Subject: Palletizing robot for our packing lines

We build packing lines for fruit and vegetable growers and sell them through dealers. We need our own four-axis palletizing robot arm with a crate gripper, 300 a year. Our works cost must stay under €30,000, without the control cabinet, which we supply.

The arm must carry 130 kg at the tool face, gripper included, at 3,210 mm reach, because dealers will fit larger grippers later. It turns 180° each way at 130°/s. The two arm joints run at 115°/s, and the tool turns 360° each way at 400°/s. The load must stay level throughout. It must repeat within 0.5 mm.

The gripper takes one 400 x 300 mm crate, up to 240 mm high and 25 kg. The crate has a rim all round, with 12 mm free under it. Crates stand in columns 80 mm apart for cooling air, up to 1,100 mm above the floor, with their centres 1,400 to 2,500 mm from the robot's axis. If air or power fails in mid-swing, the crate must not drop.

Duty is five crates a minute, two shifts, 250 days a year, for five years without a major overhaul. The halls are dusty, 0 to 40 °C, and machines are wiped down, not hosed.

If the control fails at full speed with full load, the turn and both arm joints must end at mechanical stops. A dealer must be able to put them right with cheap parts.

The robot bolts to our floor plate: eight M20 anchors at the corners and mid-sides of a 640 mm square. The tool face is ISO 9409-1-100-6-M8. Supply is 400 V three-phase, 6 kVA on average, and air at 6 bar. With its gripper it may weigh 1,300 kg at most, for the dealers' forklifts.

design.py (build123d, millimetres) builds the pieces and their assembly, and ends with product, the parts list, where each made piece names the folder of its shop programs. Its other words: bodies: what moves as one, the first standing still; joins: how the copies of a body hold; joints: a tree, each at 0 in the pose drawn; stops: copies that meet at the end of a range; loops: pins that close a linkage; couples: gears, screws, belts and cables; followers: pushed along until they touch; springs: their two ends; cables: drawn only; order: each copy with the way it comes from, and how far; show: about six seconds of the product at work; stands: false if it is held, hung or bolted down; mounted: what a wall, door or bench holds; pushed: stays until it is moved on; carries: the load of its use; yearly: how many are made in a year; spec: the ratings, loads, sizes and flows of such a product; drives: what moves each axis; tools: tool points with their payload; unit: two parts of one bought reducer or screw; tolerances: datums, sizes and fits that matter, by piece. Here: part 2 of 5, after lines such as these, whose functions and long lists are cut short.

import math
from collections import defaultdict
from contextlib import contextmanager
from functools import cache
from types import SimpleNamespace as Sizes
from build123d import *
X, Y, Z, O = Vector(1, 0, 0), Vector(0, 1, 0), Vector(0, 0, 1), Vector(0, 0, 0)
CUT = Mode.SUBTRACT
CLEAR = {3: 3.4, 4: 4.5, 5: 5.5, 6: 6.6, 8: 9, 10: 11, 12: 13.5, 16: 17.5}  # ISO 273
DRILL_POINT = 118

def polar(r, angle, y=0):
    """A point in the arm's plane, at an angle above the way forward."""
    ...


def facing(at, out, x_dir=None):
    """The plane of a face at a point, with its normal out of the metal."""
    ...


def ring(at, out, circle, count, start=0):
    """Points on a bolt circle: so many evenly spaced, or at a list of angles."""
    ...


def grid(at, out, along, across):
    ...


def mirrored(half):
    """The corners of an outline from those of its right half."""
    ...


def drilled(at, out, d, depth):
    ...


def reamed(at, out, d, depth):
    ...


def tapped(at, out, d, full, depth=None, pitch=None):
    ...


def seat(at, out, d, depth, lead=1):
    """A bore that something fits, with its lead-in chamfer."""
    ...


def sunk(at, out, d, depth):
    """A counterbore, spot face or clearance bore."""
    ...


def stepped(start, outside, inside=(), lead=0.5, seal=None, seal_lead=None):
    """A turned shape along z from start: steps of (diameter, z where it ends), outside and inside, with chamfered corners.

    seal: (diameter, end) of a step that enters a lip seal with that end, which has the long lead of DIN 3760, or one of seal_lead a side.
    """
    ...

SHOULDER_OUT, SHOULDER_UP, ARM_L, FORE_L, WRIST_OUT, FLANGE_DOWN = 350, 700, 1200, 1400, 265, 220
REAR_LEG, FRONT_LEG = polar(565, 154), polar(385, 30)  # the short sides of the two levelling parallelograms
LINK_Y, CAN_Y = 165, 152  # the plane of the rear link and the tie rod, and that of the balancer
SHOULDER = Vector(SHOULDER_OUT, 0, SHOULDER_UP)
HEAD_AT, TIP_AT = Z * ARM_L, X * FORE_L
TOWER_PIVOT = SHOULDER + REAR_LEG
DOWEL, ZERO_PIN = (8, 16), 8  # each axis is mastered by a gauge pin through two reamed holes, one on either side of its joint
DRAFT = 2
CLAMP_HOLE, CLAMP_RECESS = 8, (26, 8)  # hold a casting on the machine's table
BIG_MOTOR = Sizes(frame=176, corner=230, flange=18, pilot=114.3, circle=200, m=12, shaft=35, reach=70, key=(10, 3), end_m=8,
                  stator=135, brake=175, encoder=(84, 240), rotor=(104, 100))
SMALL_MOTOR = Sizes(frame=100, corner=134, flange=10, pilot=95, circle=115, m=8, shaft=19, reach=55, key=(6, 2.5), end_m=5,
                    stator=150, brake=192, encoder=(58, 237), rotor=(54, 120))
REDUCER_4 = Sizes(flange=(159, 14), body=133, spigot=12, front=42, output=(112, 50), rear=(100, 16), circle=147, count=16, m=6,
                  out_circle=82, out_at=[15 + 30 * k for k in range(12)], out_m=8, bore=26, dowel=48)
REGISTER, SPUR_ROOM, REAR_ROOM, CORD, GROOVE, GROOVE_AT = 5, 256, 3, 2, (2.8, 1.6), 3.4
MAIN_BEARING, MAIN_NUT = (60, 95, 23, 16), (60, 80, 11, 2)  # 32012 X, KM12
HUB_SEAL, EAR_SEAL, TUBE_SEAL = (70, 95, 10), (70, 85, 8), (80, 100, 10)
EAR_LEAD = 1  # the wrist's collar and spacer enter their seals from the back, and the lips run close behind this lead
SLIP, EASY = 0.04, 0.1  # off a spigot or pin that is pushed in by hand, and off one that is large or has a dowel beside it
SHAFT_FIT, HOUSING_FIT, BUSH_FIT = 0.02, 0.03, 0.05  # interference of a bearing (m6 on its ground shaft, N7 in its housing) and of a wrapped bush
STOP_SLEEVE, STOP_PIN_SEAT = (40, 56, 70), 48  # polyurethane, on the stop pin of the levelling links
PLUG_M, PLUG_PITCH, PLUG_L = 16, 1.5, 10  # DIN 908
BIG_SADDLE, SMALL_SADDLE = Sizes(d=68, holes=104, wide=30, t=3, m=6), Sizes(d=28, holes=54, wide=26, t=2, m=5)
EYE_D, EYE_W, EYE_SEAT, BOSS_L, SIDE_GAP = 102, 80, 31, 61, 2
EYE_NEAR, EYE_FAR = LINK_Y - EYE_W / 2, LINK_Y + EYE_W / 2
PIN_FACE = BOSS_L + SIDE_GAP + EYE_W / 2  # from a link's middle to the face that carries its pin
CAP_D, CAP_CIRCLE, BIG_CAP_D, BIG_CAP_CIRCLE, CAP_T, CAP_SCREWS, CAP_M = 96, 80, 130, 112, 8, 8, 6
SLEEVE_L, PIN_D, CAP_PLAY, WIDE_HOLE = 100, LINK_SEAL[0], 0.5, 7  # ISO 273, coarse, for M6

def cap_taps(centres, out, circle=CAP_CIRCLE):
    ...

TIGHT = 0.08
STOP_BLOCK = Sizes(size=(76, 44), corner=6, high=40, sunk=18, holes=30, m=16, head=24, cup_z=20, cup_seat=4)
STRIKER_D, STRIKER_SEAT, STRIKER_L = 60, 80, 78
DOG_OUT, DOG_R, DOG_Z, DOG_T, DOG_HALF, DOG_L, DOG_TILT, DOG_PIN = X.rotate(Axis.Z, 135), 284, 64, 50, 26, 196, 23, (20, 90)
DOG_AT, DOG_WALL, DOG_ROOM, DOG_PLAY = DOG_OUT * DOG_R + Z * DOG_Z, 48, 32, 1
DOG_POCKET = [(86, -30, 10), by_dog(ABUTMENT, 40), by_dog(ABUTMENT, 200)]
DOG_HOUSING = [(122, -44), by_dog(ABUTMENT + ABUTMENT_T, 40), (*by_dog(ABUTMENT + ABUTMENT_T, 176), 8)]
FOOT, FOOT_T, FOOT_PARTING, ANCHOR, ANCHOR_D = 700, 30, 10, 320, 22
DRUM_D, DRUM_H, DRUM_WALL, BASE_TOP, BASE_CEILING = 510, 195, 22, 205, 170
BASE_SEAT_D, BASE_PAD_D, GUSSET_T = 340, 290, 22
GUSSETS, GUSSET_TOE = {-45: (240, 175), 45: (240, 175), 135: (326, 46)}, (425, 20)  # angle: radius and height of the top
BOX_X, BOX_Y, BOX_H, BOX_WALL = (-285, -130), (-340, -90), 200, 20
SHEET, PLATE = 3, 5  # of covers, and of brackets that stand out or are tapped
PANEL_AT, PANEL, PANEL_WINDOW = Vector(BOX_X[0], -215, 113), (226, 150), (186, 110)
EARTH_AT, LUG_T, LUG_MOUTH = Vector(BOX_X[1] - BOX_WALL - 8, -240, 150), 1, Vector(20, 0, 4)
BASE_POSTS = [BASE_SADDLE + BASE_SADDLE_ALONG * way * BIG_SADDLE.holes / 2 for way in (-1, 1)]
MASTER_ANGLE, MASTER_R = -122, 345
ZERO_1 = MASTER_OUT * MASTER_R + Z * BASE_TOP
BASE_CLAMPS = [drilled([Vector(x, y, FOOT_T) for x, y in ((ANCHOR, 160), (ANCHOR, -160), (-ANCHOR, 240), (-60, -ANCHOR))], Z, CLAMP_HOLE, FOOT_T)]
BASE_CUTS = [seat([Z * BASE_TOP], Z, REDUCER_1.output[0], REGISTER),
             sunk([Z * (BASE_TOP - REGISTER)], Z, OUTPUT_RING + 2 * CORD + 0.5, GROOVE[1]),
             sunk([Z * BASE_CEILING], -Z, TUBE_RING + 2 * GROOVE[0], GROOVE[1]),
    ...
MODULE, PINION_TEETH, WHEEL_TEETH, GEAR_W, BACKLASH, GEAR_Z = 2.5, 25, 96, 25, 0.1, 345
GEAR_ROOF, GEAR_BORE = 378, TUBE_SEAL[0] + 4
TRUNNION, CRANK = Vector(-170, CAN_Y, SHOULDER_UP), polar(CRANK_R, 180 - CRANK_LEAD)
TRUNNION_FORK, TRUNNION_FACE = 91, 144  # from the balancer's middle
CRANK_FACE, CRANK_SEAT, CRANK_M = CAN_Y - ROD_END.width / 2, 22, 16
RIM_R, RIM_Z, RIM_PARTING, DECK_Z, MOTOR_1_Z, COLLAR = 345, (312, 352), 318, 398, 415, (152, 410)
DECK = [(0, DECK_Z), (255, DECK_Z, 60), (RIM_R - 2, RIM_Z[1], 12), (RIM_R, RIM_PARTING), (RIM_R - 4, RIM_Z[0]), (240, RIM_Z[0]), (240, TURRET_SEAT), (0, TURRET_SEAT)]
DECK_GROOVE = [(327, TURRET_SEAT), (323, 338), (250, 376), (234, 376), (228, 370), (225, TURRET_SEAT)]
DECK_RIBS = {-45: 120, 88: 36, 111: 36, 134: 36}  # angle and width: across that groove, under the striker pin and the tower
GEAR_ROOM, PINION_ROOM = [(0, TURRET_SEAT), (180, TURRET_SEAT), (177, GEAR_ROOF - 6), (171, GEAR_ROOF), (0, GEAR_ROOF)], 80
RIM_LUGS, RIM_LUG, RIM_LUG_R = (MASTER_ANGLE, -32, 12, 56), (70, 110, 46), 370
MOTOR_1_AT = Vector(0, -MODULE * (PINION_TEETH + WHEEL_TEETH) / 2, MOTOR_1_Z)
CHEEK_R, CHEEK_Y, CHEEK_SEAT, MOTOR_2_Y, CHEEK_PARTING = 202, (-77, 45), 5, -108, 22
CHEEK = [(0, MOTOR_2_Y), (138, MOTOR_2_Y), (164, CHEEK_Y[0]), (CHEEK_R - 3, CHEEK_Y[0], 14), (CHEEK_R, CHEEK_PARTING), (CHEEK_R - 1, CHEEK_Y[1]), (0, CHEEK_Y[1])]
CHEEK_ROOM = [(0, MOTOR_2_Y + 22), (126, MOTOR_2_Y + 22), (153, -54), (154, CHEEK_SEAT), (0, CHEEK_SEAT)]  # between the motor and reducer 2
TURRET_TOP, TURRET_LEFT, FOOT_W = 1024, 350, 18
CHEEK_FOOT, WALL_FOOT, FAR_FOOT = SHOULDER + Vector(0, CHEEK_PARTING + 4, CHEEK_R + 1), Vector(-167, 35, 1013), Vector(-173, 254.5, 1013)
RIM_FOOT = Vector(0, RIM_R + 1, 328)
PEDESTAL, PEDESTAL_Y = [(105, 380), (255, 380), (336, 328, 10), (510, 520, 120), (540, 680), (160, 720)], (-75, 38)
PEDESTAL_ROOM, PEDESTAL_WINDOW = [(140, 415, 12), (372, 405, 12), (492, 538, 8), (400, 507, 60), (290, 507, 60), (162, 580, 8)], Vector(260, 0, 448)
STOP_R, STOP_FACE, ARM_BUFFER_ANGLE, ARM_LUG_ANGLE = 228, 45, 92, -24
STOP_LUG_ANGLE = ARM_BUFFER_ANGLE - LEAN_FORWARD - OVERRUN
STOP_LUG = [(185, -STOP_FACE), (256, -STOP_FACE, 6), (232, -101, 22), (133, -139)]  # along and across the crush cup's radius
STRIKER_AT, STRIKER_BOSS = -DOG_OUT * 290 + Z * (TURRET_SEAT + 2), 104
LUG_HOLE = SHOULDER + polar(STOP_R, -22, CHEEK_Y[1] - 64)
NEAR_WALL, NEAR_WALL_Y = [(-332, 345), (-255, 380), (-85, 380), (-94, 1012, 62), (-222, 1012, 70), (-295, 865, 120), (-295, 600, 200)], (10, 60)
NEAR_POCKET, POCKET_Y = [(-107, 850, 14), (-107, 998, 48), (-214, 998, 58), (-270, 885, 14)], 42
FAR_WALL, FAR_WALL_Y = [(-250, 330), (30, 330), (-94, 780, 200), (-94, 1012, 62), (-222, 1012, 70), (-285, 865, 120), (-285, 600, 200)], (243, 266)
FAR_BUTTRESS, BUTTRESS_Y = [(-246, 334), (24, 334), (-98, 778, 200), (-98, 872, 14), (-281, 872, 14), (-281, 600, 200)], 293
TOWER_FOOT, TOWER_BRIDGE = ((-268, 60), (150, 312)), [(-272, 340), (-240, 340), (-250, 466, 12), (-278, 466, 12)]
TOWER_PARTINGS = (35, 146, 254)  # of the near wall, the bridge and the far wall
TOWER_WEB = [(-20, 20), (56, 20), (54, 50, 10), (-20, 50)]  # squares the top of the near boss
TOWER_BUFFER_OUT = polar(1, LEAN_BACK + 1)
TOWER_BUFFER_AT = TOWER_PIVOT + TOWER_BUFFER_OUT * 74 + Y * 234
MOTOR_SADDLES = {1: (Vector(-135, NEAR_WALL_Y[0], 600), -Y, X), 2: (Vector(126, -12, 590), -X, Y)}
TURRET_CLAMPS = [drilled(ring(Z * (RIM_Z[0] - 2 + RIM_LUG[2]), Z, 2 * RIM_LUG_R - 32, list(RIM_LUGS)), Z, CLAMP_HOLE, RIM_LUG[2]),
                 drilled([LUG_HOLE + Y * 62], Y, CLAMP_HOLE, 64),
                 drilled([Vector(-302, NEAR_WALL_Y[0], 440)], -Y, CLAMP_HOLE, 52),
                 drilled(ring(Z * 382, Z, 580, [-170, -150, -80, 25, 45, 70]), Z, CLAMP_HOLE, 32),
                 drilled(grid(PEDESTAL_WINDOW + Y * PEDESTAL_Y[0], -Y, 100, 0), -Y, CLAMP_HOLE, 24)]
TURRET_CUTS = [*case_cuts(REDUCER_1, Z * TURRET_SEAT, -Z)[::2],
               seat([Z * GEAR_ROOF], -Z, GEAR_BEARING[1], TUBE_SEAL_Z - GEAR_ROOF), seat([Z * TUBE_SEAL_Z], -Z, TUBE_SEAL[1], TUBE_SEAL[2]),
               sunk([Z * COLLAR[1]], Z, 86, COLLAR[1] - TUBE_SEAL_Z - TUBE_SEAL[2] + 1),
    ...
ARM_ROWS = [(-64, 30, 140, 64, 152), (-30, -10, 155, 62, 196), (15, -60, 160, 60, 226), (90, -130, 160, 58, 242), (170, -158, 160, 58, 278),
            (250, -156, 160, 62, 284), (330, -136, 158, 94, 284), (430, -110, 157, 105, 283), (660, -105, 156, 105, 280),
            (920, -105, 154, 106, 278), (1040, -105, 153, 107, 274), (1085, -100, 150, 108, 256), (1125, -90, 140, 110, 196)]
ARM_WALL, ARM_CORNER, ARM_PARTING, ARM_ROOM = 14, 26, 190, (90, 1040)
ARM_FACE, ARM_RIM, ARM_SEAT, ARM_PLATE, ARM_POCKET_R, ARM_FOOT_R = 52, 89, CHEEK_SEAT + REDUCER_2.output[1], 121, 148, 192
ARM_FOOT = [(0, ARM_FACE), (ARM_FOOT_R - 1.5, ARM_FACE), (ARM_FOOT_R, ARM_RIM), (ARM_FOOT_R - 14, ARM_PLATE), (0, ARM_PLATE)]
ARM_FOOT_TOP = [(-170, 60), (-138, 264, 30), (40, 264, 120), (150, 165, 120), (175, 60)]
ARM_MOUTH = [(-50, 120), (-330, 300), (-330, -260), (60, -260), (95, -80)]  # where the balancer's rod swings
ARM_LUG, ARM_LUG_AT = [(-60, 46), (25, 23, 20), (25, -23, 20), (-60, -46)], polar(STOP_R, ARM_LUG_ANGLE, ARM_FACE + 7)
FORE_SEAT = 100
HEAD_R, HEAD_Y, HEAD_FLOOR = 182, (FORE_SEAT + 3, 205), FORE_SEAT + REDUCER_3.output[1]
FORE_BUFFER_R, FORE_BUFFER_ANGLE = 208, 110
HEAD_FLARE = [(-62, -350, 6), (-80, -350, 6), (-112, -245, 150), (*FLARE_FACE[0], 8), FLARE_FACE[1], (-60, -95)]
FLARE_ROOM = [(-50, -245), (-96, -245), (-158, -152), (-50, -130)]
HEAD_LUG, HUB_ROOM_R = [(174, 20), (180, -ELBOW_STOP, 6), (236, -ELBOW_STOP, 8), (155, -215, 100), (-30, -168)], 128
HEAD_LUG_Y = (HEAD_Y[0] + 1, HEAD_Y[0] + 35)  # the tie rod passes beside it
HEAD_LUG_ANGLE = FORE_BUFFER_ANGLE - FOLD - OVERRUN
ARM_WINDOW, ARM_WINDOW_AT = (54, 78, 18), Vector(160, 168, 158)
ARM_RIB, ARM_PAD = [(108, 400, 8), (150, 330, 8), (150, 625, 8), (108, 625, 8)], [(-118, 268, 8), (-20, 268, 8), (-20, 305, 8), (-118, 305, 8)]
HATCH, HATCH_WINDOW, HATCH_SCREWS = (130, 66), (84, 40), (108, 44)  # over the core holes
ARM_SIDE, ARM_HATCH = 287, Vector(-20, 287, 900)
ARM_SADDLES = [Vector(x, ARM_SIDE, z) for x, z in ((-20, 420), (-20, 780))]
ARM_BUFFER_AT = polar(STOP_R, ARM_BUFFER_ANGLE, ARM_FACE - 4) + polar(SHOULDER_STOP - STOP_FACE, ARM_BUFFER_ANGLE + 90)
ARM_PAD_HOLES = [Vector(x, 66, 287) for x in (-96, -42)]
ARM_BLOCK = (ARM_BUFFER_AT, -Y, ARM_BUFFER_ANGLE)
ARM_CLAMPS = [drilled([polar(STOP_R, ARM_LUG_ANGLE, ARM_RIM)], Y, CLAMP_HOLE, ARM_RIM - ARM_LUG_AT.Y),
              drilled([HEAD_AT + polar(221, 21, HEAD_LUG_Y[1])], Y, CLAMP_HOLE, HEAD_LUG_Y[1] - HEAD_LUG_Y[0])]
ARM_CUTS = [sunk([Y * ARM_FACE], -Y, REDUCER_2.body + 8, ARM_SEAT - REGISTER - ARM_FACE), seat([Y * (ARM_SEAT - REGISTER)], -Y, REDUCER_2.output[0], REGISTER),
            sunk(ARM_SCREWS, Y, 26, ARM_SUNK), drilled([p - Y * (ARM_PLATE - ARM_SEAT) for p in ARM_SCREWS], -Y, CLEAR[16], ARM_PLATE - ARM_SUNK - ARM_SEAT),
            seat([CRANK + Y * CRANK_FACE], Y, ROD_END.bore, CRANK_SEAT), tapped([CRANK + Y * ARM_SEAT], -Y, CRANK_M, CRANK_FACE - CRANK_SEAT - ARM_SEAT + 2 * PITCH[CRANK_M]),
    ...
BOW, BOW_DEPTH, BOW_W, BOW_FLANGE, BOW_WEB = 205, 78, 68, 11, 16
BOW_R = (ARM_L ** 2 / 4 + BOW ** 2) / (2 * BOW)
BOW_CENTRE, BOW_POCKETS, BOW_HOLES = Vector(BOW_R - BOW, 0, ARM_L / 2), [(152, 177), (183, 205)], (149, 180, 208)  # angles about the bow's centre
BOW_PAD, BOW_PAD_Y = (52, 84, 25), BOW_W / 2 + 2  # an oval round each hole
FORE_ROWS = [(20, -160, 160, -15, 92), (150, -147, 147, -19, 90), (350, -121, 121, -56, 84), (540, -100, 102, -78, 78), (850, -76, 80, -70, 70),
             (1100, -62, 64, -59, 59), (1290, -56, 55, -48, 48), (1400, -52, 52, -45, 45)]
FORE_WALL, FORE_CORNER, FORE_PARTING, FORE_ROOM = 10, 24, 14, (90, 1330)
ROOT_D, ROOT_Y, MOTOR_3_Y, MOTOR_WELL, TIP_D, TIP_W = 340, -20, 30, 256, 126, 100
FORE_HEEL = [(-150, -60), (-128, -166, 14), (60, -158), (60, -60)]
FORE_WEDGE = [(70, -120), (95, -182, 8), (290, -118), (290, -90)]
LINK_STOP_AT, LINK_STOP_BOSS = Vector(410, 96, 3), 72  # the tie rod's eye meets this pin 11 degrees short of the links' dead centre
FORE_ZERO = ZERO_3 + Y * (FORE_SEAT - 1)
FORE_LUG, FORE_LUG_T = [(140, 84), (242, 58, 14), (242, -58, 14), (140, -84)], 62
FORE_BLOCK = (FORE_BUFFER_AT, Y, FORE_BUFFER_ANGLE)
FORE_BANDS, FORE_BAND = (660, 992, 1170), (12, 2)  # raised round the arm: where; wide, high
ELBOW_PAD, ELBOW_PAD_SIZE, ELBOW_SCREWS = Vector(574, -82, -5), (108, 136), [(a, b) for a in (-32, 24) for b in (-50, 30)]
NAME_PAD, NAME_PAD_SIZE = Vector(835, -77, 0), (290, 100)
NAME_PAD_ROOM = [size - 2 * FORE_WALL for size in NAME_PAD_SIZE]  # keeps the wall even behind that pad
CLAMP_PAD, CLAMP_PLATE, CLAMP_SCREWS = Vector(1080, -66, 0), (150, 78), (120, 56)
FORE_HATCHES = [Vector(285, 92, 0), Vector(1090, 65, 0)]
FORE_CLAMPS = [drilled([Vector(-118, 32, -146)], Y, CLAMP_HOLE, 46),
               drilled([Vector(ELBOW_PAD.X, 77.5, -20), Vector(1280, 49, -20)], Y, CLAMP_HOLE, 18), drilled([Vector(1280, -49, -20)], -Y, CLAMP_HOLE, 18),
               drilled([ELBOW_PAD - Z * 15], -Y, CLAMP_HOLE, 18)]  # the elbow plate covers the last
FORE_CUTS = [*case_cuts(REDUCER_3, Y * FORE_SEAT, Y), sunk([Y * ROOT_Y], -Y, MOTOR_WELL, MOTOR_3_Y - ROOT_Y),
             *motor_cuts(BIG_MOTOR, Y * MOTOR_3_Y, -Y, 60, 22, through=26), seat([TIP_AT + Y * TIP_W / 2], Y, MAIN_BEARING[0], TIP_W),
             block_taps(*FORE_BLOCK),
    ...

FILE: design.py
ELBOW_PLATE = [(-70, -70), (-97, -70), (-97, -26, 4), (-280, -26, 6), (-280, 136, 6), (-170, 136, 6), (-125, 60, 10), (-70, 60)]  # seen from the front
ELBOW_SOCKETS, ELBOW_UNIONS = [(-240, 62), (-255, 110)], [(-253, 2), (-220, 2)]  # the gripper's, and a spare
ELBOW_MOTOR, ELBOW_ENCODER = [(-202, 106)], [(-190, 56)]  # power and encoder of motor 4

# ---------------------------------------------------------------- wrist

EAR_R, EAR_Y, EAR_SEAT, EAR_PARTING = 69, (TIP_W / 2 + SIDE_GAP, 105), 40, 79
CUP_X, CUP_HALF, CUP_BOTTOM, CUP_FLOOR, CUP_WALL, CUP_CORNER, CUP_HOLE = (148, 368), LINK_Y - PIN_FACE + BOSS_L, -59, -37, 14, 26, 146
CUP_RIM = [(-140, 8), (-60, 10, 150), (55, 95, 40), (75, 200), (75, 260), (-140, 260)]  # what is open above the rim, seen from the front
CUP_BACK = [(100, 7), (185, 7), (325, 200), (100, 200)]  # and seen from the side
EAR_ARM = [(0, -56), (158, -56), (158, 6), (110, 14, 80), (20, 60)]
HORN = [(50, -54), (366, -54), (375, 100, 200), (382, 195), (305, 230), (170, 100, 200), (40, 52)]
HORN_POCKET = [(150, -25, 12), (340, -25, 12), (340, 130, 12), (270, 160, 12), (150, 55, 12)]
HORN_Y = LINK_Y - PIN_FACE
ROLL_AT = Vector(WRIST_OUT, 0, CUP_BOTTOM)
GEAR_CASE_D, GEAR_CASE_L, GEAR_CASE_CIRCLE, GEAR_CASE_NECK, GEAR_CASE_FOOT, GEAR_CASE_PARTING = 190, 92, 172, 5, (170, 6), 30
GEAR_CASE_DRUM = [(0, GEAR_CASE_FOOT[1]), (GEAR_CASE_D / 2 - 1, GEAR_CASE_FOOT[1], 5), (GEAR_CASE_D / 2, GEAR_CASE_PARTING), (GEAR_CASE_D / 2 - 1.5, GEAR_CASE_L), (0, GEAR_CASE_L)]
SWELLING_AT, SWELLING = -Y * 70, [(0, 7), (16, 7), (41, 13, 12), (42, GEAR_CASE_PARTING), (40, 56, 20), (19, 74), (0, 74)]  # on its right side, round the grease inlet
PLUG_SPOT, GEAR_CASE_ROOM = (26, 3), (120, 62)  # across, deep
SERVICE_X, SERVICE_TOP, SERVICE_SHELF, SERVICE_OUT, SHELF_FROM = (15, 280), 42, -74, -180, 95
SERVICE_SCREWS = [Vector(x, -CUP_HALF, -20) for x in (190, 262)]
SERVICE_SADDLE = Vector(42, -CUP_HALF - PLATE, 0)
SERVICE_SOCKET, SERVICE_UNIONS = Vector(135, -156, SERVICE_SHELF), [Vector(x, -156, SERVICE_SHELF) for x in (182, 230)]
STRUT_ANGLE, STRUT_TAB, STRUT_SCREWS = 49, (102, 142), [(110, 22), (129, 22)]
STRUT = [(102, -12), (186, -149, 4), (88, -149, 3), (88, -158, 3), (130, -158, 4), (130, -206, 8), (186, -206, 8), (186, -158, 4),
         (214, -158, 3), (142, -20, 10), (142, -12)]  # from the roll axis and the cup's underside
STRUT_GLANDS = [Vector(r, 0, -191) for r in (171, 145)]  # grip the gripper's cable and hose, on a tab inside the tray
WRIST_CLAMPS = [drilled([Vector(115, EAR_Y[1] - 3, -30)], Y, CLAMP_HOLE, 60), drilled([Vector(115, 3 - EAR_Y[1], -30)], -Y, CLAMP_HOLE, 60),
                drilled([Vector(270, CUP_HALF - 36, 125)], Y, CLAMP_HOLE, 30)]
WRIST_CUTS = [*(seat([out * EAR_Y[1]], out, MAIN_BEARING[1] - HOUSING_FIT, EAR_SEAT) for out in (Y, -Y)),
              *(seat([out * (EAR_Y[1] - EAR_SEAT)], out, EAR_SEAL[1], EAR_Y[1] - EAR_SEAT - EAR_Y[0], 0.5) for out in (Y, -Y)),
              *(cap_taps([out * EAR_Y[1]], out, BIG_CAP_CIRCLE) for out in (Y, -Y)),
              seat([FRONT_LEG + Y * HORN_Y], -Y, PIN_D, BOSS_L), cap_taps([FRONT_LEG + Y * HORN_Y], -Y),
              seat([ROLL_AT], -Z, CUP_HOLE, GEAR_CASE_NECK + 1), sunk([ROLL_AT + Z * (GEAR_CASE_NECK + 1)], -Z, CUP_HOLE - 6, CUP_FLOOR - CUP_BOTTOM - GEAR_CASE_NECK),
              tapped(ring(ROLL_AT, -Z, GEAR_CASE_CIRCLE, 8, 22.5), -Z, 6, 15),
              tapped([ROLL_AT + Vector(*p).rotate(Axis.Z, STRUT_ANGLE) for p in STRUT_SCREWS], -Z, 5, 11),
              tapped(SERVICE_SCREWS, -Y, 6, 12)]
GEAR_CASE = stepped(0, [GEAR_CASE_FOOT, (GEAR_CASE_D, GEAR_CASE_L), (CUP_HOLE - 0.15, GEAR_CASE_L + GEAR_CASE_NECK)],
                    [(REDUCER_4.body, REDUCER_4.spigot + 2), GEAR_CASE_ROOM, (SMALL_MOTOR.pilot, GEAR_CASE_L + GEAR_CASE_NECK - 1),
                     (SMALL_MOTOR.pilot + 3, GEAR_CASE_L + GEAR_CASE_NECK)], lead=0.5)
GEAR_CASE_PLUGS = [(out * (reach - PLUG_SPOT[1]) + Z * GEAR_CASE_PARTING, out) for out, reach in ((-Y, SWELLING_AT.length + max(SWELLING)[0]), (Y, GEAR_CASE_D / 2))]
GEAR_CASE_SCREWS, GEAR_CASE_SUNK = ring(O, -Z, GEAR_CASE_CIRCLE, 8, 22.5), 25
GEAR_CASE_CUTS = [sunk(GEAR_CASE_SCREWS, -Z, 11, GEAR_CASE_SUNK), drilled([p + Z * GEAR_CASE_L for p in GEAR_CASE_SCREWS], Z, WIDE_HOLE, GEAR_CASE_L - GEAR_CASE_SUNK),
                  tapped(ring(O, -Z, REDUCER_4.circle, REDUCER_4.count), -Z, REDUCER_4.m, 14),
                  tapped(ring(Z * GEAR_CASE.end, Z, SMALL_MOTOR.circle, 4, 45), Z, SMALL_MOTOR.m, 18),
                  reamed([Y * GEAR_CASE_D / 2 + Z * 60], Y, ZERO_PIN, 12),  # a two-pin gauge spans from here to the tool flange
                  *(sunk([at + out * PLUG_SPOT[1]], out, *PLUG_SPOT) for at, out in GEAR_CASE_PLUGS),
                  *(tapped([at], out, PLUG_M, 14, at.dot(out) - 52, PLUG_PITCH) for at, out in GEAR_CASE_PLUGS)]
# The tool face is ISO 9409-1-100-6-M8.
FLANGE_D, FLANGE_CIRCLE, FLANGE_RECESS, FLANGE_SUNK = 125, 100, 63, 8.5
FLANGE_T = FLANGE_DOWN + CUP_BOTTOM - GEAR_CASE_L - REDUCER_4.output[1]
TOOL_FLANGE = stepped(0, [(FLANGE_D, FLANGE_T + REGISTER)], [(FLANGE_RECESS, 8), (20, FLANGE_T), (REDUCER_4.output[0], FLANGE_T + REGISTER)])
DOWEL_AT, OUTPUT_DOWEL = ring(O, Z, FLANGE_CIRCLE, [30]), Vector(0, -REDUCER_4.dowel, FLANGE_T)
FLANGE_SCREWS = ring(O, -Z, REDUCER_4.out_circle, REDUCER_4.out_at)  # class 12.9: they hold 1770 N m by friction
TOOL_FLANGE_CUTS = [sunk(FLANGE_SCREWS, -Z, 14, FLANGE_SUNK), drilled([p + Z * FLANGE_SUNK for p in FLANGE_SCREWS], -Z, CLEAR[REDUCER_4.out_m], FLANGE_T - FLANGE_SUNK),
                    tapped(ring(O, -Z, FLANGE_CIRCLE, 6), -Z, 8, 13, 15.5), reamed(DOWEL_AT, -Z, DOWEL[0], 9),
                    reamed([OUTPUT_DOWEL], Z, DOWEL[0], 8), reamed([Vector(0, FLANGE_D / 2, 10)], Y, ZERO_PIN, 8)]

# ---------------------------------------------------------------- gripper: z = 0 is the tool face, and the left jaw is drawn
# It takes one full 400 x 300 crate of 25 kg. The pads squeeze its rim with 360 N, and the hooks turn in 10 mm under the rim, short of the wall 12 mm behind it.
# At 1.5 g the hooks ask 220 N of each cylinder, which gives 480 N and locks at the end of its stroke.
# A swing pushes a jaw outward with up to 420 N; the rod locks of the two linked jaw cylinders hold 800 N without air.

ADAPTER_L, SPACER_L, STACK_CIRCLE = 68, 78, 100
STACK_PILOT, PILOT_GROOVE, STACK_DOWEL = 70, (10, 3), (X * 55).rotate(Axis.Z, 16)  # the spacer centres and clocks the frame under the adapter
TRAY_D, TRAY_H, TRAY_T, TRAY_FLOOR_T, TRAY_HOLE, TRAY_HOLE_D = 390, 70, 1.5, 2, (-88, 0), 36
FRAME, FRAME_TOP = (276, 372, 12), -(ADAPTER_L + TRAY_FLOOR_T + SPACER_L)
FRAME_UNDER = FRAME_TOP - FRAME[2]
SKIRT_H, SKIRT_T, SKIRT_SCREWS = 85, 2, (90, 120)
RAIL, RAIL_X, RAIL_HOLES = (15, 360, 15), 116, [-150, -90, -30, 30, 90, 150]  # size 15 profile rail
BLOCK, BLOCK_H, BLOCK_HOLES, BLOCK_Y = (34, 61), 28, (26, 26), 116
CARRIER, CARRIER_TOP, CARRIER_LUG = (270, 68, 12), FRAME_UNDER - BLOCK_H, (30, 12, 18)
JAW_CYLINDER = Sizes(side=45, length=70, bore=32, rod=16, at=Vector(74, 40, FRAME_UNDER + 2 - 22.5), holes=(0, 54), lock=(40, 30))
JAW_Y, JAW_W, JAW_T, JAW_BOTTOM, JAW_EDGE, JAW_OPEN, JAW_SQUEEZE = 156, 266, 5, -490, 26, 20, 5
JAW_TOP, JAW_SCREWS = CARRIER_TOP - CARRIER[2], [(x, y) for x in (-70, 0, 70) for y in (108, 134)]
JAW_SLOT, JAW_SLOT_Z, PAD, HOOK_WINDOW, HOOK_WINDOW_Z = (36, 7), -348, (244, 76, 6), (20, 52), -441
PAD_BOTTOM = JAW_BOTTOM + 14
# Two stops on each jaw reach round the crate's ends, 5 mm off them, and hold it in a swing endways
CRATE_STOP = Sizes(x=205, reach=110, high=60, z=PAD_BOTTOM + 30, hole_y=JAW_Y + 18, holes=36)
CRATE_STOPS = [(out, angle, grid(out * JAW_W / 2 + Vector(0, CRATE_STOP.hole_y, CRATE_STOP.z), out, 0, CRATE_STOP.holes)) for out, angle in ((X, 0), (-X, 180))]
HOOK_X, HOOK_W, HOOK_SHAFT_AT, HOOK_SHAFT_D = (-80, 0, 80), 16, Vector(0, 177, -417), 12
HOOK = [(-12, 13, 5), (14, 13, 5), (14, -14, 10), (8, -45, 6), (-12, -50, 2), (-16, -44, 1), (-4, -36, 6), (-4, -18, 8), (-12, -10, 5)]  # about its shaft; its shelf lies level when shut
LEVER_X, LEVER_PIN, LEVER_W = 36, (20, 24), 12
LEVER = [(-12, -12, 8), (14, -12, 4), (14, 8, 8), (33, 22, 7), (20, 37, 7), (-12, 10, 8)]
PILLOW_X, PILLOW_FOOT, PILLOW_HOLES = HOOK_X[-1] + HOOK_W + 0.5, (56, 7), 44
PILLOW_BUSH = (HOOK_SHAFT_D, 14, 15)  # ISO 3547
# A spring pin crosses each hook and the lever; the cylinder's full 11 N m shears it with 1.8 of the 11 kN that it bears.
CROSS_PIN, PINNED_X = (2.4, 4, 24), [*HOOK_X, LEVER_X]  # ISO 8752: bore, outside, length
HOOK_CYLINDER = Sizes(side=45, length=90, neck=16, bore=32, rod=12, eye=(8, 18, 10), span=132, stroke=15, lock=(20, 12))
# A rocker and two links make the jaws move alike, so that the crate stays in the middle
ROCKER_ARM, ROCKER_ANGLE, JAW_LINK_L, JAW_LINK_W, ROCKER_WASHER = 26, 197, 100, 16, (13, 20, 2)
SMALL_PIVOT, BIG_PIVOT = Sizes(d=8, length=10, m=6, thread=11, head=(13, 5.5), key=4), Sizes(d=16, length=16, m=12, thread=18, head=(24, 11), key=8)  # ISO 7379
ROCKER = [(-35, -9, 8), (0, -17, 20), (35, -9, 8), (35, 9, 8), (0, 17, 20), (-35, 9, 8)]
ROCKER_T, JAW_LINK_T = BIG_PIVOT.length - 0.2, SMALL_PIVOT.length - 1
ROCKER_AT = Z * (FRAME_UNDER - ROCKER_WASHER[2] - BIG_PIVOT.length / 2)
ROCKER_PIN = (X * ROCKER_ARM).rotate(Axis.Z, ROCKER_ANGLE) + Z * (CARRIER_TOP + SMALL_PIVOT.length / 2)
CARRIER_PIN = ROCKER_PIN + Y * JAW_LINK_L
ROCKER_CUTS = [reamed([Z * ROCKER_T / 2], Z, BIG_PIVOT.d, ROCKER_T + 1), tapped(grid(Z * ROCKER_T / 2, Z, 2 * ROCKER_ARM, 0), Z, SMALL_PIVOT.m, ROCKER_T + 2)]
JAW_LINK_CUTS = [reamed(grid(Z * JAW_LINK_T / 2, Z, JAW_LINK_L, 0), Z, SMALL_PIVOT.d, JAW_LINK_T + 1)]
HOOK_PIN_AT = HOOK_SHAFT_AT + Vector(LEVER_X + LEVER_W / 2, *LEVER_PIN)
HANGER_AT = HOOK_PIN_AT + Z * HOOK_CYLINDER.span
HANGER_X = HANGER_AT.X - HOOK_W / 2
PILLOW_H, HANGER_H = HOOK_SHAFT_AT.Y - JAW_Y - JAW_T, HANGER_AT.Y - JAW_Y - JAW_T
VALVES, VALVES_AT, VALVE_HOLES = (64, 90, 36), Vector(15, -135, FRAME_TOP), (48, 0)
JUNCTION, JUNCTION_AT, JUNCTION_HOLES = (100, 100, 44), Vector(85, 128, FRAME_TOP), (84, 84)
ADAPTER = stepped(-ADAPTER_L, [(FLANGE_D, 0), (FLANGE_RECESS - EASY, 5)], [(STACK_PILOT, 5 - ADAPTER_L), (40, 5)])
ADAPTER_CUTS = [sunk(ring(-Z * ADAPTER_L, -Z, FLANGE_CIRCLE, 6), -Z, 15, ADAPTER_L - 14), drilled(ring(-Z * 14, -Z, FLANGE_CIRCLE, 6), -Z, CLEAR[8], 14),
                tapped(ring(-Z * ADAPTER_L, -Z, STACK_CIRCLE, 6, 30), -Z, 8, 20), reamed(DOWEL_AT, Z, DOWEL[0], 8), reamed([STACK_DOWEL - Z * ADAPTER_L], -Z, DOWEL[0], 8)]
GRIPPER_SPACER = stepped(-2.5, [(STACK_PILOT - EASY, 0), (FLANGE_D, SPACER_L), (STACK_PILOT - EASY, SPACER_L + 6)], [(60, SPACER_L + 6)])
SPACER_HOLES = [drilled(ring(Z * SPACER_L, Z, STACK_CIRCLE, 6, 30), Z, CLEAR[8], SPACER_L),
                reamed([STACK_DOWEL + Z * SPACER_L], Z, DOWEL[0], 8), reamed([STACK_DOWEL], -Z, DOWEL[0], 8)]


def both(points):
    """Points of the left jaw's side and their twins half a turn round."""
    return [*points, *(p.rotate(Axis.Z, 180) for p in points)]


SKIRT_FIXINGS = [(grid(Vector(0, FRAME[1] / 2, FRAME_TOP - FRAME[2] / 2), Y, 2 * SKIRT_SCREWS[0], 0), Y),
                 (grid(Vector(FRAME[0] / 2, 0, FRAME_TOP - FRAME[2] / 2), X, 2 * SKIRT_SCREWS[1], 0), X)]
CYLINDER_SEAT_AT = Vector(JAW_CYLINDER.at.X, JAW_CYLINDER.at.Y - JAW_CYLINDER.length / 2, FRAME_UNDER)
CYLINDER_SEAT = (JAW_CYLINDER.side + 1, JAW_CYLINDER.length + 14, 2, 6)  # wide, long, deep, corner
HOSE_HOLES, HOSE_HOLE_D = [Vector(76, -58, FRAME_TOP), Vector(32, 68, FRAME_TOP)], 20
CYLINDER_SCREWS = grid(CYLINDER_SEAT_AT + Z * FRAME[2], Z, *JAW_CYLINDER.holes)
FRAME_CUTS = [drilled(ring(Z * FRAME_TOP, Z, STACK_CIRCLE, 6, 30), Z, CLEAR[8], FRAME[2]), drilled(both(CYLINDER_SCREWS), Z, CLEAR[6], FRAME[2]),
              drilled([HOSE_HOLES[0], HOSE_HOLES[1].rotate(Axis.Z, 180)], Z, HOSE_HOLE_D, FRAME[2]),
              tapped(both([Vector(RAIL_X, y, FRAME_UNDER) for y in RAIL_HOLES]), -Z, 4, 8, 9.5),
              tapped([Z * FRAME_UNDER], -Z, BIG_PIVOT.m, FRAME[2] + 4), reamed([STACK_DOWEL + Z * FRAME_TOP], Z, DOWEL[0], FRAME[2] + 1),
              tapped(grid(VALVES_AT, Z, *VALVE_HOLES) + grid(JUNCTION_AT, Z, *JUNCTION_HOLES), Z, 4, 8, 9.5),
              *(tapped([p.rotate(Axis.Z, turn) for p in at], out.rotate(Axis.Z, turn), 5, 11) for at, out in SKIRT_FIXINGS for turn in (0, 180))]
LUG_FACE = Vector(JAW_CYLINDER.at.X, BLOCK_Y - CARRIER[1] / 2, JAW_CYLINDER.at.Z)
BLOCK_SCREWS = [p for x in (-RAIL_X, RAIL_X) for p in grid(Vector(x, BLOCK_Y, JAW_TOP), -Z, *BLOCK_HOLES)]
CARRIER_CUTS = [sunk(BLOCK_SCREWS, -Z, 8, 5), drilled([p + Z * 5 for p in BLOCK_SCREWS], -Z, CLEAR[4], CARRIER[2] - 5),
                tapped([Vector(x, y, JAW_TOP) for x, y in (*JAW_SCREWS, (CARRIER_PIN.X, CARRIER_PIN.Y))], -Z, 6, CARRIER[2] + 2),
                drilled([LUG_FACE], -Y, CLEAR[8], CARRIER_LUG[1])]
HOOK_SHAFT = stepped(-PILLOW_X - HOOK_W / 2 - 2, [(HOOK_SHAFT_D - 2 * SLIP, PILLOW_X + HOOK_W / 2 + 2)])
HOOK_SHAFT_CUTS = [drilled([Vector(HOOK_SHAFT_D / 2, 0, x) for x in PINNED_X], X, CROSS_PIN[1], HOOK_SHAFT_D)]
CROSS_HOLE = drilled([X * 14], X, CROSS_PIN[1], CROSS_PIN[2] + 2)
HOOK_CUTS = [reamed([Z * HOOK_W / 2], Z, HOOK_SHAFT_D, HOOK_W + 1)]
LEVER_CUTS = [reamed([Z * LEVER_W / 2], Z, HOOK_SHAFT_D, LEVER_W + 1), tapped([Vector(*LEVER_PIN, LEVER_W / 2)], Z, 6, LEVER_W + 2)]


def pillow_outline(height, nose):
    """A pillow block about its bore, with its foot toward -x."""
    half, top = PILLOW_FOOT[0] / 2, PILLOW_FOOT[1] - height
    side = [(-height, -half), (top, -half, 1), (top, -nose, 6), (nose, -nose, nose - 1)]
    return side + [(p[0], -p[1], *p[2:]) for p in reversed(side)]


def pillow_holes(height):
    return drilled(grid(X * (PILLOW_FOOT[1] - height), X, PILLOW_HOLES, 0), X, CLEAR[5], PILLOW_FOOT[1])


PILLOW, HANGER = pillow_outline(PILLOW_H, 11), pillow_outline(HANGER_H, 9)
PILLOW_CUTS = [reamed([Z * HOOK_W / 2], Z, PILLOW_BUSH[1], HOOK_W + 1), pillow_holes(PILLOW_H)]
HANGER_CUTS = [tapped([Z * HOOK_W / 2], Z, 6, HOOK_W + 2), pillow_holes(HANGER_H)]
WRIST_NUT_AT = EAR_Y[1] - EAR_SEAT + MAIN_BEARING[2]
WRIST_SHAFT_END = WRIST_NUT_AT + MAIN_NUT[2] + 1
WRIST_SHAFT = stepped(-WRIST_SHAFT_END, [(MAIN_BEARING[0] + over, z) for over, z in (
    (0, -WRIST_NUT_AT), (SHAFT_FIT, -TIP_W / 2), (TIGHT, TIP_W / 2), (EAR_SEAL[0] - MAIN_BEARING[0], EAR_Y[1] - EAR_SEAT), (SHAFT_FIT, WRIST_NUT_AT), (0, WRIST_SHAFT_END))],
    lead=1, seal=(EAR_SEAL[0], -1), seal_lead=EAR_LEAD)  # goes into the warmed forearm up to its collar
WRIST_SPACER = stepped(TIP_W / 2, [(EAR_SEAL[0], EAR_Y[1] - EAR_SEAT)], [(MAIN_BEARING[0] + 0.1, EAR_Y[1] - EAR_SEAT)],
                       seal=(EAR_SEAL[0], -1), seal_lead=EAR_LEAD)  # faced at assembly to set the preload


# ---------------------------------------------------------------- features


def outline(points, plane=Plane.XY):
    """A sketch through corners (a, b) or (a, b, radius)."""
    corners, runs = [Vector(p[0], p[1]) for p in points], []
    for k, here in enumerate(corners):
        r = points[k][2] if len(points[k]) > 2 else 0
        back, on = (corners[k - 1] - here).normalized(), (corners[(k + 1) % len(corners)] - here).normalized()
        half = math.radians(back.get_angle(on)) / 2
        runs.append([here + back * r / math.tan(half), here + (back + on).normalized() * (r / math.sin(half) - r), here + on * r / math.tan(half)] if r else [here])
    edges = []
    for run, following in zip(runs, runs[1:] + runs[:1]):
        edges += [Edge.make_three_point_arc(*run)] if len(run) > 1 else []
        edges.append(Edge.make_line(run[-1], following[0]))
    return plane.location * Face(Wire(edges))


def oblong(plane, along, across, r=0):
    return outline([(i * along / 2, j * across / 2, r) for i, j in ((-1, -1), (1, -1), (1, 1), (-1, 1))], plane)


def disc(plane, d):
    return Face(Wire.make_circle(d / 2, plane))


def side(y, at=O, angle=0):
    """The arm's plane at y, seen from the right, about a point and turned by an angle."""
    return Plane(Vector(at.X, y, at.Z), x_dir=polar(1, angle), z_dir=-Y)


def block(sketch, way, length, edge=0, taper=0, mode=Mode.ADD):
    """Extrudes a sketch, and rounds the edges of both ends; of a drafted block, those of the far end."""
    solid = extrude(sketch, length, dir=way, taper=taper, mode=Mode.PRIVATE).solid()
    if edge:
        ends = solid.faces().filter_by(Plane(O, z_dir=way)).sort_by(Axis(O, way))
        solid = solid.fillet(edge, [e for face in ends[bool(taper):] for e in face.edges()])
    add(solid, mode=mode)


def slab(points, ys, edge=6, at=O, angle=0, mode=Mode.ADD):
    """A wall in the arm's plane between two y."""
    block(outline(points, side(ys[0], at, angle)), Y, ys[1] - ys[0], edge, mode=mode)


def drafted(sketch, way, length, edge=0, taper=DRAFT, mode=Mode.ADD):
    face = sketch.face()
    block(face if face.normal_at().dot(way) > 0 else -face, way, length, edge, taper, mode)


def parted(sketch, ends, edge=0, pull=Y):
    """A boss or rib between two levels along the pull, drafted both ways from its sketch on the parting."""
    parting = sketch.center().dot(pull)
    drafted(sketch, -pull, parting - ends[0], edge)
    drafted(sketch, pull, ends[1] - parting, edge)


def stop_pocket(at, out, angle):
    return oblong(facing(at, out, polar(1, angle + 90)), *(size + 2 * EASY for size in STOP_BLOCK.size), STOP_BLOCK.corner)


def boss(at, out, d, length, edge=0, mode=Mode.ADD):
    block(disc(facing(at, out), d), out, length, edge, mode=mode)


def pad(at, out, size, height, r=8, mode=Mode.ADD):
    """A flat raised pad whose top lies at a point, with sloping sides."""
    grow = 2 * height * math.tan(math.radians(15))
    drafted(oblong(facing(at - out * height, out), size[0] + grow, size[1] + grow, r + grow / 2), out, height, taper=15, mode=mode)


def spin(points, at=O, axis=Z, mode=Mode.ADD):
    """Revolves a half section of (radius, along the axis) or (radius, along, corner radius)."""
    across = facing(at, axis).x_dir
    revolve(outline(points, Plane(at, x_dir=across, z_dir=across.cross(axis))), Axis(at, axis), mode=mode)


def turn(shape):
    spin(shape.outside + (shape.inside[::-1] or [(0, shape.end), (0, shape.start)]))


def tube(bore, outside, z0, z1, mode=Mode.ADD):
    spin([(bore / 2, z0), (outside / 2, z0), (outside / 2, z1), (bore / 2, z1)], mode=mode)


def hexagon(z, flats, length, mode=Mode.ADD):
    corners = [tuple(p)[:2] for p in ring(O, Z, flats / math.cos(math.radians(30)), 6)]
    block(outline(corners, Plane.XY.offset(z)), Z, length, mode=mode)


def machine(cuts):
    """Takes holes, counterbores and seats out of the piece being built."""
    for cut in cuts:
        r = cut.d / 2
        if cut.kind in ("seat", "sunk"):
            wall = [(r + cut.lead, 0), (r, -cut.lead)] if cut.lead else [(r, 0)]
            wall += [(r, -cut.depth), (0, -cut.depth)]
        else:
            core = r if cut.kind == "drill" else cut.core / 2
            wall = [(r, 0), (r, -cut.full), (core, -cut.full)] if cut.kind == "tap" else [(r, 0)] + [(r, -cut.depth)] * (cut.kind == "ream")
            wall += [(core, -cut.depth), (0, -cut.depth - core / math.tan(math.radians(DRILL_POINT / 2)))]
        tool = Solid.revolve(outline([(0, 0), *wall], Plane.XZ), 360, Axis.Z)
        add([facing(at, cut.out).location * tool for at in cut.at], mode=CUT)


def pierce(at, out, d, t):
    """Plain holes through a sheet."""
    machine([sunk(at, out, d, t)])


def row_at(rows, along):
    """A link's section between its rows, on curves that never overshoot them."""
    k = max(i for i in range(len(rows) - 1) if rows[i][0] <= along or i == 0)
    h = rows[k + 1][0] - rows[k][0]
    t = (along - rows[k][0]) / h

    def slope(i, c):
        p, q = ((rows[j + 1][c] - rows[j][c]) / (rows[j + 1][0] - rows[j][0]) for j in (max(i - 1, 0), min(i, len(rows) - 2)))
        return 2 * p * q / (p + q) if p * q > 0 else 0
    return [(1 + 2 * t) * (1 - t) ** 2 * rows[k][c] + t * (1 - t) ** 2 * h * slope(k, c)
            + t * t * (3 - 2 * t) * rows[k + 1][c] + t * t * (t - 1) * h * slope(k + 1, c) for c in range(1, 5)]


def limb(rows, way, across, corner, parting, wall=0, span=None, count=30):
    """Lofts a box section with round corners, drafted from its parting; with a wall, the room inside it."""
    start, end = span or (rows[0][0], rows[-1][0])
    sections, flip = [], way.cross(across).Y
    for k in range(count):
        along = start + (end - start) * k / (count - 1)
        a0, a1, y0, y1 = (v + wall * s for v, s in zip(row_at(rows, along), (1, -1, 1, -1)))
        r, mid = corner - wall, min(parting, y0 + 0.68 * (y1 - y0))
        near, far = (abs(y - mid) * math.tan(math.radians(DRAFT)) for y in (y0, y1))
        corners = [(a0, mid, 0), (a0 + near, y0, r), (a1 - near, y0, r), (a1, mid, 0), (a1 - far, y1, r), (a0 + far, y1, r)]
        sections.append(outline(corners, Plane(way * along, x_dir=across, z_dir=way * flip)).outer_wire())
    return Solid.make_loft(sections)


def folded(points, t, plane, width):
    """A bent sheet that lies to the left of a line of corners, with an inside radius of one thickness, extruded along the plane's normal."""
    line = [Vector(*p) for p in points]
    ways = [(b - a).normalized() for a, b in zip(line, line[1:])]
    face, back = [], []
    for here, before, after in zip(line, ways[:1] + ways, ways + ways[-1:]):
        left = Z.cross(before + after) * (t / (1 + before.dot(after)))
        bend = before.cross(after).Z
        radii = (0, 0) if abs(bend) < 1e-6 else (2 * t, t) if bend > 0 else (t, 2 * t)
        face.append((here.X, here.Y, radii[0]))
        back.append((here.X + left.X, here.Y + left.Y, radii[1]))
    block(outline(face + back[::-1], plane), plane.z_dir, width)


def gear_outline(teeth):
    """Involute teeth of 20 degrees, one of them on +x; their tips stand past the blank."""
    pitch_r, pressure = MODULE * teeth / 2, math.radians(20)
    base, root, tip = pitch_r * math.cos(pressure), pitch_r - 1.25 * MODULE, pitch_r + 1.1 * MODULE

    def flank(r, way, k):
        roll = math.acos(min(base / r, 1))
        half = (math.pi * MODULE / 2 - BACKLASH) / (2 * pitch_r) + math.tan(pressure) - pressure - math.tan(roll) + roll
        return (X * r).rotate(Axis.Z, 360 * k / teeth + way * math.degrees(half))
    start, edges = max(base, root), []
    for k in range(teeth):
        for way in (-1, 1):
            edges.append(Edge.make_three_point_arc(*(flank(r, way, k) for r in (start, (start + tip) / 2, tip))))
            edges += [Edge.make_line(flank(root, way, k), flank(start, way, k))] if start > root else []
        edges += [Edge.make_line(flank(tip, -1, k), flank(tip, 1, k)), Edge.make_line(flank(root, 1, k), flank(root, -1, k + 1))]
    return Face(Wire(edges))


# ---------------------------------------------------------------- castings


@cache
def dog_room():
    """The trough of the stop dog, narrowed to the dog's thickness round its pin."""
    with BuildPart() as room:
        block(outline(mirrored(DOG_POCKET), facing(DOG_AT + DOG_OUT * DOG_ROOM, DOG_OUT)), -DOG_OUT, 2 * DOG_ROOM)
        for out in (DOG_OUT, -DOG_OUT):
            drafted(disc(facing(DOG_AT + out * DOG_ROOM, out), 76), -out, DOG_ROOM - DOG_T / 2 - DOG_PLAY, taper=15, mode=CUT)
    return room.part

@cache
def base_casting():
    box_at, box_size = Vector(sum(BOX_X) / 2, sum(BOX_Y) / 2), (BOX_X[1] - BOX_X[0], BOX_Y[1] - BOX_Y[0])
    drum, room, lean = DRUM_D / 2, DRUM_D / 2 - DRUM_WALL, 6
    with BuildPart() as base:
        foot = oblong(Plane.XY.offset(FOOT_PARTING), FOOT, FOOT, 30)
        drafted(foot, -Z, FOOT_PARTING)
        drafted(foot, Z, FOOT_T - FOOT_PARTING, edge=4)
        spin([(0, 5), (drum + 20, 5), (drum + 20, FOOT_T), (drum, FOOT_T, 14), (drum - lean, DRUM_H, 28), (BASE_SEAT_D / 2 + 2, DRUM_H, 5),
              (BASE_SEAT_D / 2, BASE_TOP), (0, BASE_TOP)])
        for angle, top in GUSSETS.items():
            out = X.rotate(Axis.Z, angle)
            loft([oblong(Plane(out * (top[0] + x) / 2 + Z * z, x_dir=out, z_dir=Z), x - top[0] + 12, t, 5)
                  for (x, z), t in zip((GUSSET_TOE, top), (GUSSET_T + 4, GUSSET_T - 6))])
        block(outline(mirrored(DOG_HOUSING), facing(DOG_AT + DOG_OUT * DOG_WALL, DOG_OUT)), -DOG_OUT, 2 * DOG_WALL, edge=4)
        add(dog_room(), mode=CUT)
        block(oblong(facing(box_at + Z * 10, Z), *box_size, 11), Z, BOX_H - 10, edge=9)
        spin([(0, 0), (room, 0), (room - lean, BASE_CEILING + 5, 14), (BASE_PAD_D / 2 + 3, BASE_CEILING + 5), (BASE_PAD_D / 2, BASE_CEILING), (0, BASE_CEILING)], mode=CUT)
        drafted(oblong(facing(box_at, Z), *(s - 2 * BOX_WALL for s in box_size), 16), Z, BOX_H - BOX_WALL, edge=6, taper=1.5, mode=CUT)
        block(oblong(facing(PANEL_AT - X, -X), *PANEL_WINDOW, 12), X, BOX_WALL + 10, mode=CUT)
        boss(EARTH_AT, X, 24, 10)
        boss(ZERO_1, -Z, 36, 10)
        for at in BASE_POSTS:
            drafted(disc(facing(at + Z * 50, Z), 28), -Z, 50, taper=4)
        for at in BASE_CLAMPS[0].at:
            drafted(disc(facing(at - Z * FOOT_T, Z), CLAMP_RECESS[0]), Z, CLAMP_RECESS[1], taper=10, mode=CUT)
    return base.part


def make_base():
    with BuildPart() as base:
        add(base_casting())
        machine(BASE_CLAMPS + BASE_CUTS)
    return base.part


def radial(angle, r, z):
    """A level plane at a radius from axis 1, with its x outward."""
    out = X.rotate(Axis.Z, angle)
    return Plane(out * r + Z * z, x_dir=out, z_dir=Z)


def deck_groove():
    with BuildPart() as groove:
        spin(DECK_GROOVE)
        for angle, wide in DECK_RIBS.items():
            drafted(oblong(radial(angle, 275, GEAR_ROOF), 160, wide), -Z, GEAR_ROOF - RIM_Z[0] - 4, mode=CUT)
    return groove.part


@cache
def turret_skin():
    near, bridge, far = TOWER_PARTINGS
    with BuildPart() as turret:
        # Deck with the lugs on its rim, the pad of motor 1 and the collar round the cable tube
        spin(DECK)
        lug_r, lug_z = RIM_LUG_R - RIM_LUG[0] / 2, RIM_Z[0] - 2
        block(oblong(radial(MASTER_ANGLE, lug_r, lug_z), *RIM_LUG[:2], 8), Z, RIM_LUG[2])
        for angle in RIM_LUGS[1:]:
            parted(oblong(radial(angle, lug_r, RIM_PARTING), *RIM_LUG[:2], 8), (lug_z, lug_z + RIM_LUG[2]), pull=Z)
        pad(MOTOR_1_AT, Z, (BIG_MOTOR.frame + 4,) * 2, 25, r=20)
        drafted(disc(facing(Z * (DECK_Z - 2), Z), COLLAR[0]), Z, COLLAR[1] - DECK_Z + 2, taper=15)
        # Cheek of axis 2 on its pedestal, with the lug of the forward stop
        parted(outline(PEDESTAL, side(CHEEK_PARTING)), PEDESTAL_Y, edge=14)
        pad(*MOTOR_SADDLES[2][:2], (SMALL_SADDLE.holes + 18, SMALL_SADDLE.wide + 4), 26, r=4)
        spin(CHEEK, SHOULDER, Y)
        parted(outline(STOP_LUG, side(CHEEK_PARTING, SHOULDER, STOP_LUG_ANGLE)), (LUG_HOLE.Y, CHEEK_Y[1] - 2), edge=4)
        # Tower: two walls that carry the balancer and the rear link
        parted(outline(NEAR_WALL, side(near)), NEAR_WALL_Y, edge=8)
        drafted(outline(NEAR_POCKET, side(NEAR_WALL_Y[0])), Y, POCKET_Y - NEAR_WALL_Y[0], edge=6, mode=CUT)
        parted(outline(FAR_WALL, side(far)), FAR_WALL_Y, edge=6)
        drafted(outline(FAR_BUTTRESS, side(far)), Y, BUTTRESS_Y - far, edge=10)
        parted(outline(TOWER_BRIDGE, side(bridge)), (near, far))
        (x0, x1), (y0, y1) = TOWER_FOOT
        block(oblong(facing(Vector((x0 + x1) / 2, (y0 + y1) / 2, RIM_Z[0] + 2), Z), x1 - x0, y1 - y0, 30), Z, 42)
        drafted(disc(side(POCKET_Y + 4, TOWER_PIVOT), 118), Y, EYE_NEAR - SIDE_GAP - POCKET_Y - 4)
        drafted(outline(TOWER_WEB, side(POCKET_Y + 4, TOWER_PIVOT)), Y, EYE_NEAR - SIDE_GAP - POCKET_Y - 10)
        parted(disc(side(far, TOWER_PIVOT), 114), (EYE_FAR + SIDE_GAP, LINK_Y + PIN_FACE))
        block(oblong(facing(TOWER_BUFFER_AT, TOWER_BUFFER_OUT), 46, 78, 5), -TOWER_BUFFER_OUT, 45)
        for y, way in ((near, -1), (far, 1)):
            parted(disc(side(y, TRUNNION), 114), sorted(CAN_Y + way * reach for reach in (TRUNNION_FORK, TRUNNION_FACE)))
        # Underside: a ribbed groove round the seat of reducer 1, and the boss of the striker pin
        add(deck_groove(), mode=CUT)
        parted(disc(facing(Vector(STRIKER_AT.X, STRIKER_AT.Y, RIM_PARTING), Z), STRIKER_BOSS), (STRIKER_AT.Z, STRIKER_AT.Z + STRIKER_SEAT + 14), pull=Z)
        # Flats that it stands on while it is machined
        for at, out in ((CHEEK_FOOT, Z), (WALL_FOOT, Z), (FAR_FOOT, Z), (RIM_FOOT, Y)):
            block(oblong(facing(at, out), FOOT_W, FOOT_W), -out, 6)
        block(oblong(facing(Z * TURRET_TOP, Z), ARM_L, ARM_L), Z, 20, mode=CUT)
    return turret.part


@cache
def turret_rooms():
    """Round the gears of axis 1, behind reducer 2, and in the pedestal with its window."""
    with BuildPart() as rooms:
        spin(GEAR_ROOM)
        boss(Vector(0, MOTOR_1_AT.Y, GEAR_ROOF), -Z, PINION_ROOM, GEAR_ROOF - GEAR_Z + 16)
        spin(CHEEK_ROOM, SHOULDER, Y)
        parted(outline(PEDESTAL_ROOM, side(sum(PEDESTAL_Y) / 2)), (PEDESTAL_Y[0] + 22, PEDESTAL_Y[1] - 22))
        drafted(oblong(side(0, PEDESTAL_WINDOW), 152, 58, 24), Y, PEDESTAL_Y[1] + 1)
    return rooms.part


def make_turret():
    with BuildPart() as turret:
        add(turret_skin())
        add(turret_rooms(), mode=CUT)
        machine(TURRET_CLAMPS + TURRET_CUTS)
    return turret.part


@cache
def lower_arm_skin():
    with BuildPart() as arm:
        add(limb(ARM_ROWS, Z, X, ARM_CORNER, ARM_PARTING, count=36))
        # Foot: a cup over the reducer, under a pocket that is open to the left and the rear
        drafted(disc(side(ARM_SIDE), 2 * ARM_POCKET_R + 6), -Y, ARM_SIDE - ARM_RIM, taper=1, mode=CUT)
        drafted(outline(ARM_MOUTH, side(ARM_SIDE)), -Y, ARM_SIDE - ARM_RIM, taper=1, mode=CUT)
        spin(ARM_FOOT, O, Y)
        drafted(outline(ARM_FOOT_TOP, side(ARM_RIM)), -Y, ARM_RIM - ARM_FACE)
        drafted(outline(ARM_LUG, side(ARM_RIM, ARM_LUG_AT, ARM_LUG_ANGLE)), -Y, ARM_RIM - ARM_LUG_AT.Y)
        spin([(0, ARM_PLATE - 2), (40, ARM_PLATE - 2), (32, CRANK_FACE), (0, CRANK_FACE)], CRANK, Y)
        # Head: a barrel round reducer 3, with the two stops of the elbow
        spin([(0, HEAD_Y[0]), (HEAD_R - 2, HEAD_Y[0]), (HEAD_R, ARM_PARTING), (HEAD_R - 1, HEAD_Y[1] - 3, 10), (0, HEAD_Y[1] - 3)], HEAD_AT, Y)
        parted(outline(HEAD_FLARE, side(ARM_PARTING + 0.5, HEAD_AT)), (HEAD_LUG_Y[0], HEAD_Y[1] - 7), edge=4)
        drafted(outline(HEAD_LUG, side(HEAD_LUG_Y[1], HEAD_AT, HEAD_LUG_ANGLE)), -Y, HEAD_LUG_Y[1] - HEAD_LUG_Y[0], edge=3)
        drafted(disc(side(ARM_SIDE, HEAD_AT), 2 * HUB_ROOM_R + 14), -Y, ARM_SIDE - HEAD_Y[1] + 4, mode=CUT)
        drafted(disc(side(HEAD_Y[1] - 6, HEAD_AT), 2 * HUB_ROOM_R - 18), Y, 6, taper=10)
        # Pads
        drafted(outline(ARM_RIB, side(135)), -Y, 37, edge=6)
        drafted(outline(ARM_PAD, side(100)), -Y, 100 - ARM_PAD_HOLES[0].Y, edge=5)
        pad(ARM_HATCH, Y, HATCH[::-1], 16)
        for at in ARM_SADDLES:
            pad(at, Y, (BIG_SADDLE.holes + 20, BIG_SADDLE.wide + 6), 16)
    return arm.part


@cache
def lower_arm_room():
    """The hollow with its two windows, which run on past the skin."""
    with BuildPart() as room:
        add(limb(ARM_ROWS, Z, X, ARM_CORNER, ARM_PARTING, ARM_WALL, ARM_ROOM))
        boss(O, Y, 2 * (ARM_POCKET_R + ARM_WALL + 2), 320, mode=CUT)
        slab([(a, b + 18) for a, b in ARM_MOUTH], (0, 320), edge=0, mode=CUT)
        slab([(-200, 0), (200, 0), (200, 275), (-200, 275)], (0, ARM_SEAT + 12), edge=0, mode=CUT)
        pad(ARM_BUFFER_AT + Y * 70, Y, STOP_BLOCK.size, 14, mode=CUT)
        slab(FLARE_ROOM, (HEAD_Y[0] + 22, HEAD_Y[1] - 28), edge=0, at=HEAD_AT)
        boss(HEAD_AT, Y, 2 * HEAD_R + 4, 320, mode=CUT)
        block(oblong(facing(ARM_WINDOW_AT - X * 30, X), *ARM_WINDOW), X, 70)
        block(oblong(facing(ARM_HATCH - Y * 40, Y), *HATCH_WINDOW[::-1], 16), Y, 40)
    return room.part


def make_lower_arm():
    with BuildPart() as arm:
        add(lower_arm_skin())
        add(lower_arm_room(), mode=CUT)
        block(stop_pocket(*ARM_BLOCK), Y, STOP_BLOCK.sunk, mode=CUT)
        machine(ARM_CLAMPS + ARM_CUTS)
    return arm.part


@cache
def forearm_skin():
    with BuildPart() as arm:
        add(limb(FORE_ROWS, X, Z, FORE_CORNER, FORE_PARTING))
        parted(disc(side(FORE_PARTING), ROOT_D), (ROOT_Y, FORE_SEAT))
        parted(disc(side(FORE_PARTING, TIP_AT), TIP_D), (-TIP_W / 2, TIP_W / 2))
        drafted(outline(FORE_LUG, side(FORE_SEAT, O, FORE_BUFFER_ANGLE)), -Y, FORE_LUG_T, edge=8)
        for x in FORE_BANDS:
            add(limb(FORE_ROWS, X, Z, FORE_CORNER, FORE_PARTING, -FORE_BAND[1], (x - FORE_BAND[0] / 2, x + FORE_BAND[0] / 2), 2))
        parted(outline(FORE_HEEL, side(FORE_PARTING)), (-12, 32), edge=5)
        parted(outline(FORE_WEDGE, side(FORE_PARTING)), (0, 44), edge=3)
        pad(ELBOW_PAD, -Y, ELBOW_PAD_SIZE, 12)
        pad(NAME_PAD, -Y, NAME_PAD_SIZE, 18)
        pad(CLAMP_PAD, -Y, CLAMP_PLATE, 16)
        pad(FORE_ZERO, Y, (22, 22), 16)
        drafted(disc(side(LINK_STOP_AT.Y - 20, LINK_STOP_AT), LINK_STOP_BOSS), Y, 20, taper=5)
        for at in FORE_HATCHES:
            pad(at, Y, HATCH, 14)
    return arm.part


@cache
def forearm_room():
    with BuildPart() as room:
        add(limb(FORE_ROWS, X, Z, FORE_CORNER, FORE_PARTING, FORE_WALL, FORE_ROOM))
        boss(Y * FORE_SEAT, -Y, ROOT_D - 6, 200, mode=CUT)
        spin([(0, 0), (LINK_STOP_BOSS / 2, 0), (LINK_STOP_BOSS / 2 - 3, STOP_PIN_SEAT + 12, 10), (16, 100, 30), (13, 180), (0, 180)], LINK_STOP_AT, -Y, mode=CUT)
        pad(NAME_PAD + Y * FORE_WALL, -Y, NAME_PAD_ROOM, 18)
        for at in FORE_HATCHES:
            block(oblong(facing(at - Y * 40, Y), *HATCH_WINDOW, 16), Y, 40)
    return room.part


def make_forearm():
    with BuildPart() as arm:
        add(forearm_skin())
        add(forearm_room(), mode=CUT)
        block(stop_pocket(*FORE_BLOCK), -Y, STOP_BLOCK.sunk, mode=CUT)
        machine(FORE_CLAMPS + FORE_CUTS)
    return arm.part


def bow_band(y, depth, a0, a1, r=0):
    """A length of the rear link's bow between two angles."""
    with BuildSketch(side(y, BOW_CENTRE)) as band:
        with BuildLine():
            arcs = [CenterArc((0, 0), BOW_R + way * depth / 2, a0, a1 - a0) for way in (-1, 1)]
            for end in (0, 1):
                Line(arcs[0] @ end, arcs[1] @ end)
        make_face()
        if r:
            fillet(band.vertices(), r)
    return band.sketch


@cache
def rear_link_casting():
    half = math.degrees(math.asin(ARM_L / 2 / BOW_R))
    with BuildPart() as link:
        parted(bow_band(0, BOW_DEPTH, 180 - half, 180 + half), (-BOW_W / 2, BOW_W / 2), edge=4)
        for out in (Y, -Y):
            for angles in BOW_POCKETS:
                drafted(bow_band(out.Y * BOW_W / 2, BOW_DEPTH - 2 * BOW_FLANGE, *angles, r=12), -out, (BOW_W - BOW_WEB) / 2, edge=6, taper=5, mode=CUT)
            for angle in BOW_HOLES:
                drafted(oblong(side(out.Y * BOW_W / 2, BOW_CENTRE + polar(BOW_R, angle), angle), *BOW_PAD), out, BOW_PAD_Y - BOW_W / 2, taper=30)
        for at in (O, HEAD_AT):
            parted(disc(side(0, at), EYE_D), (-EYE_W / 2, EYE_W / 2))
    return link.part
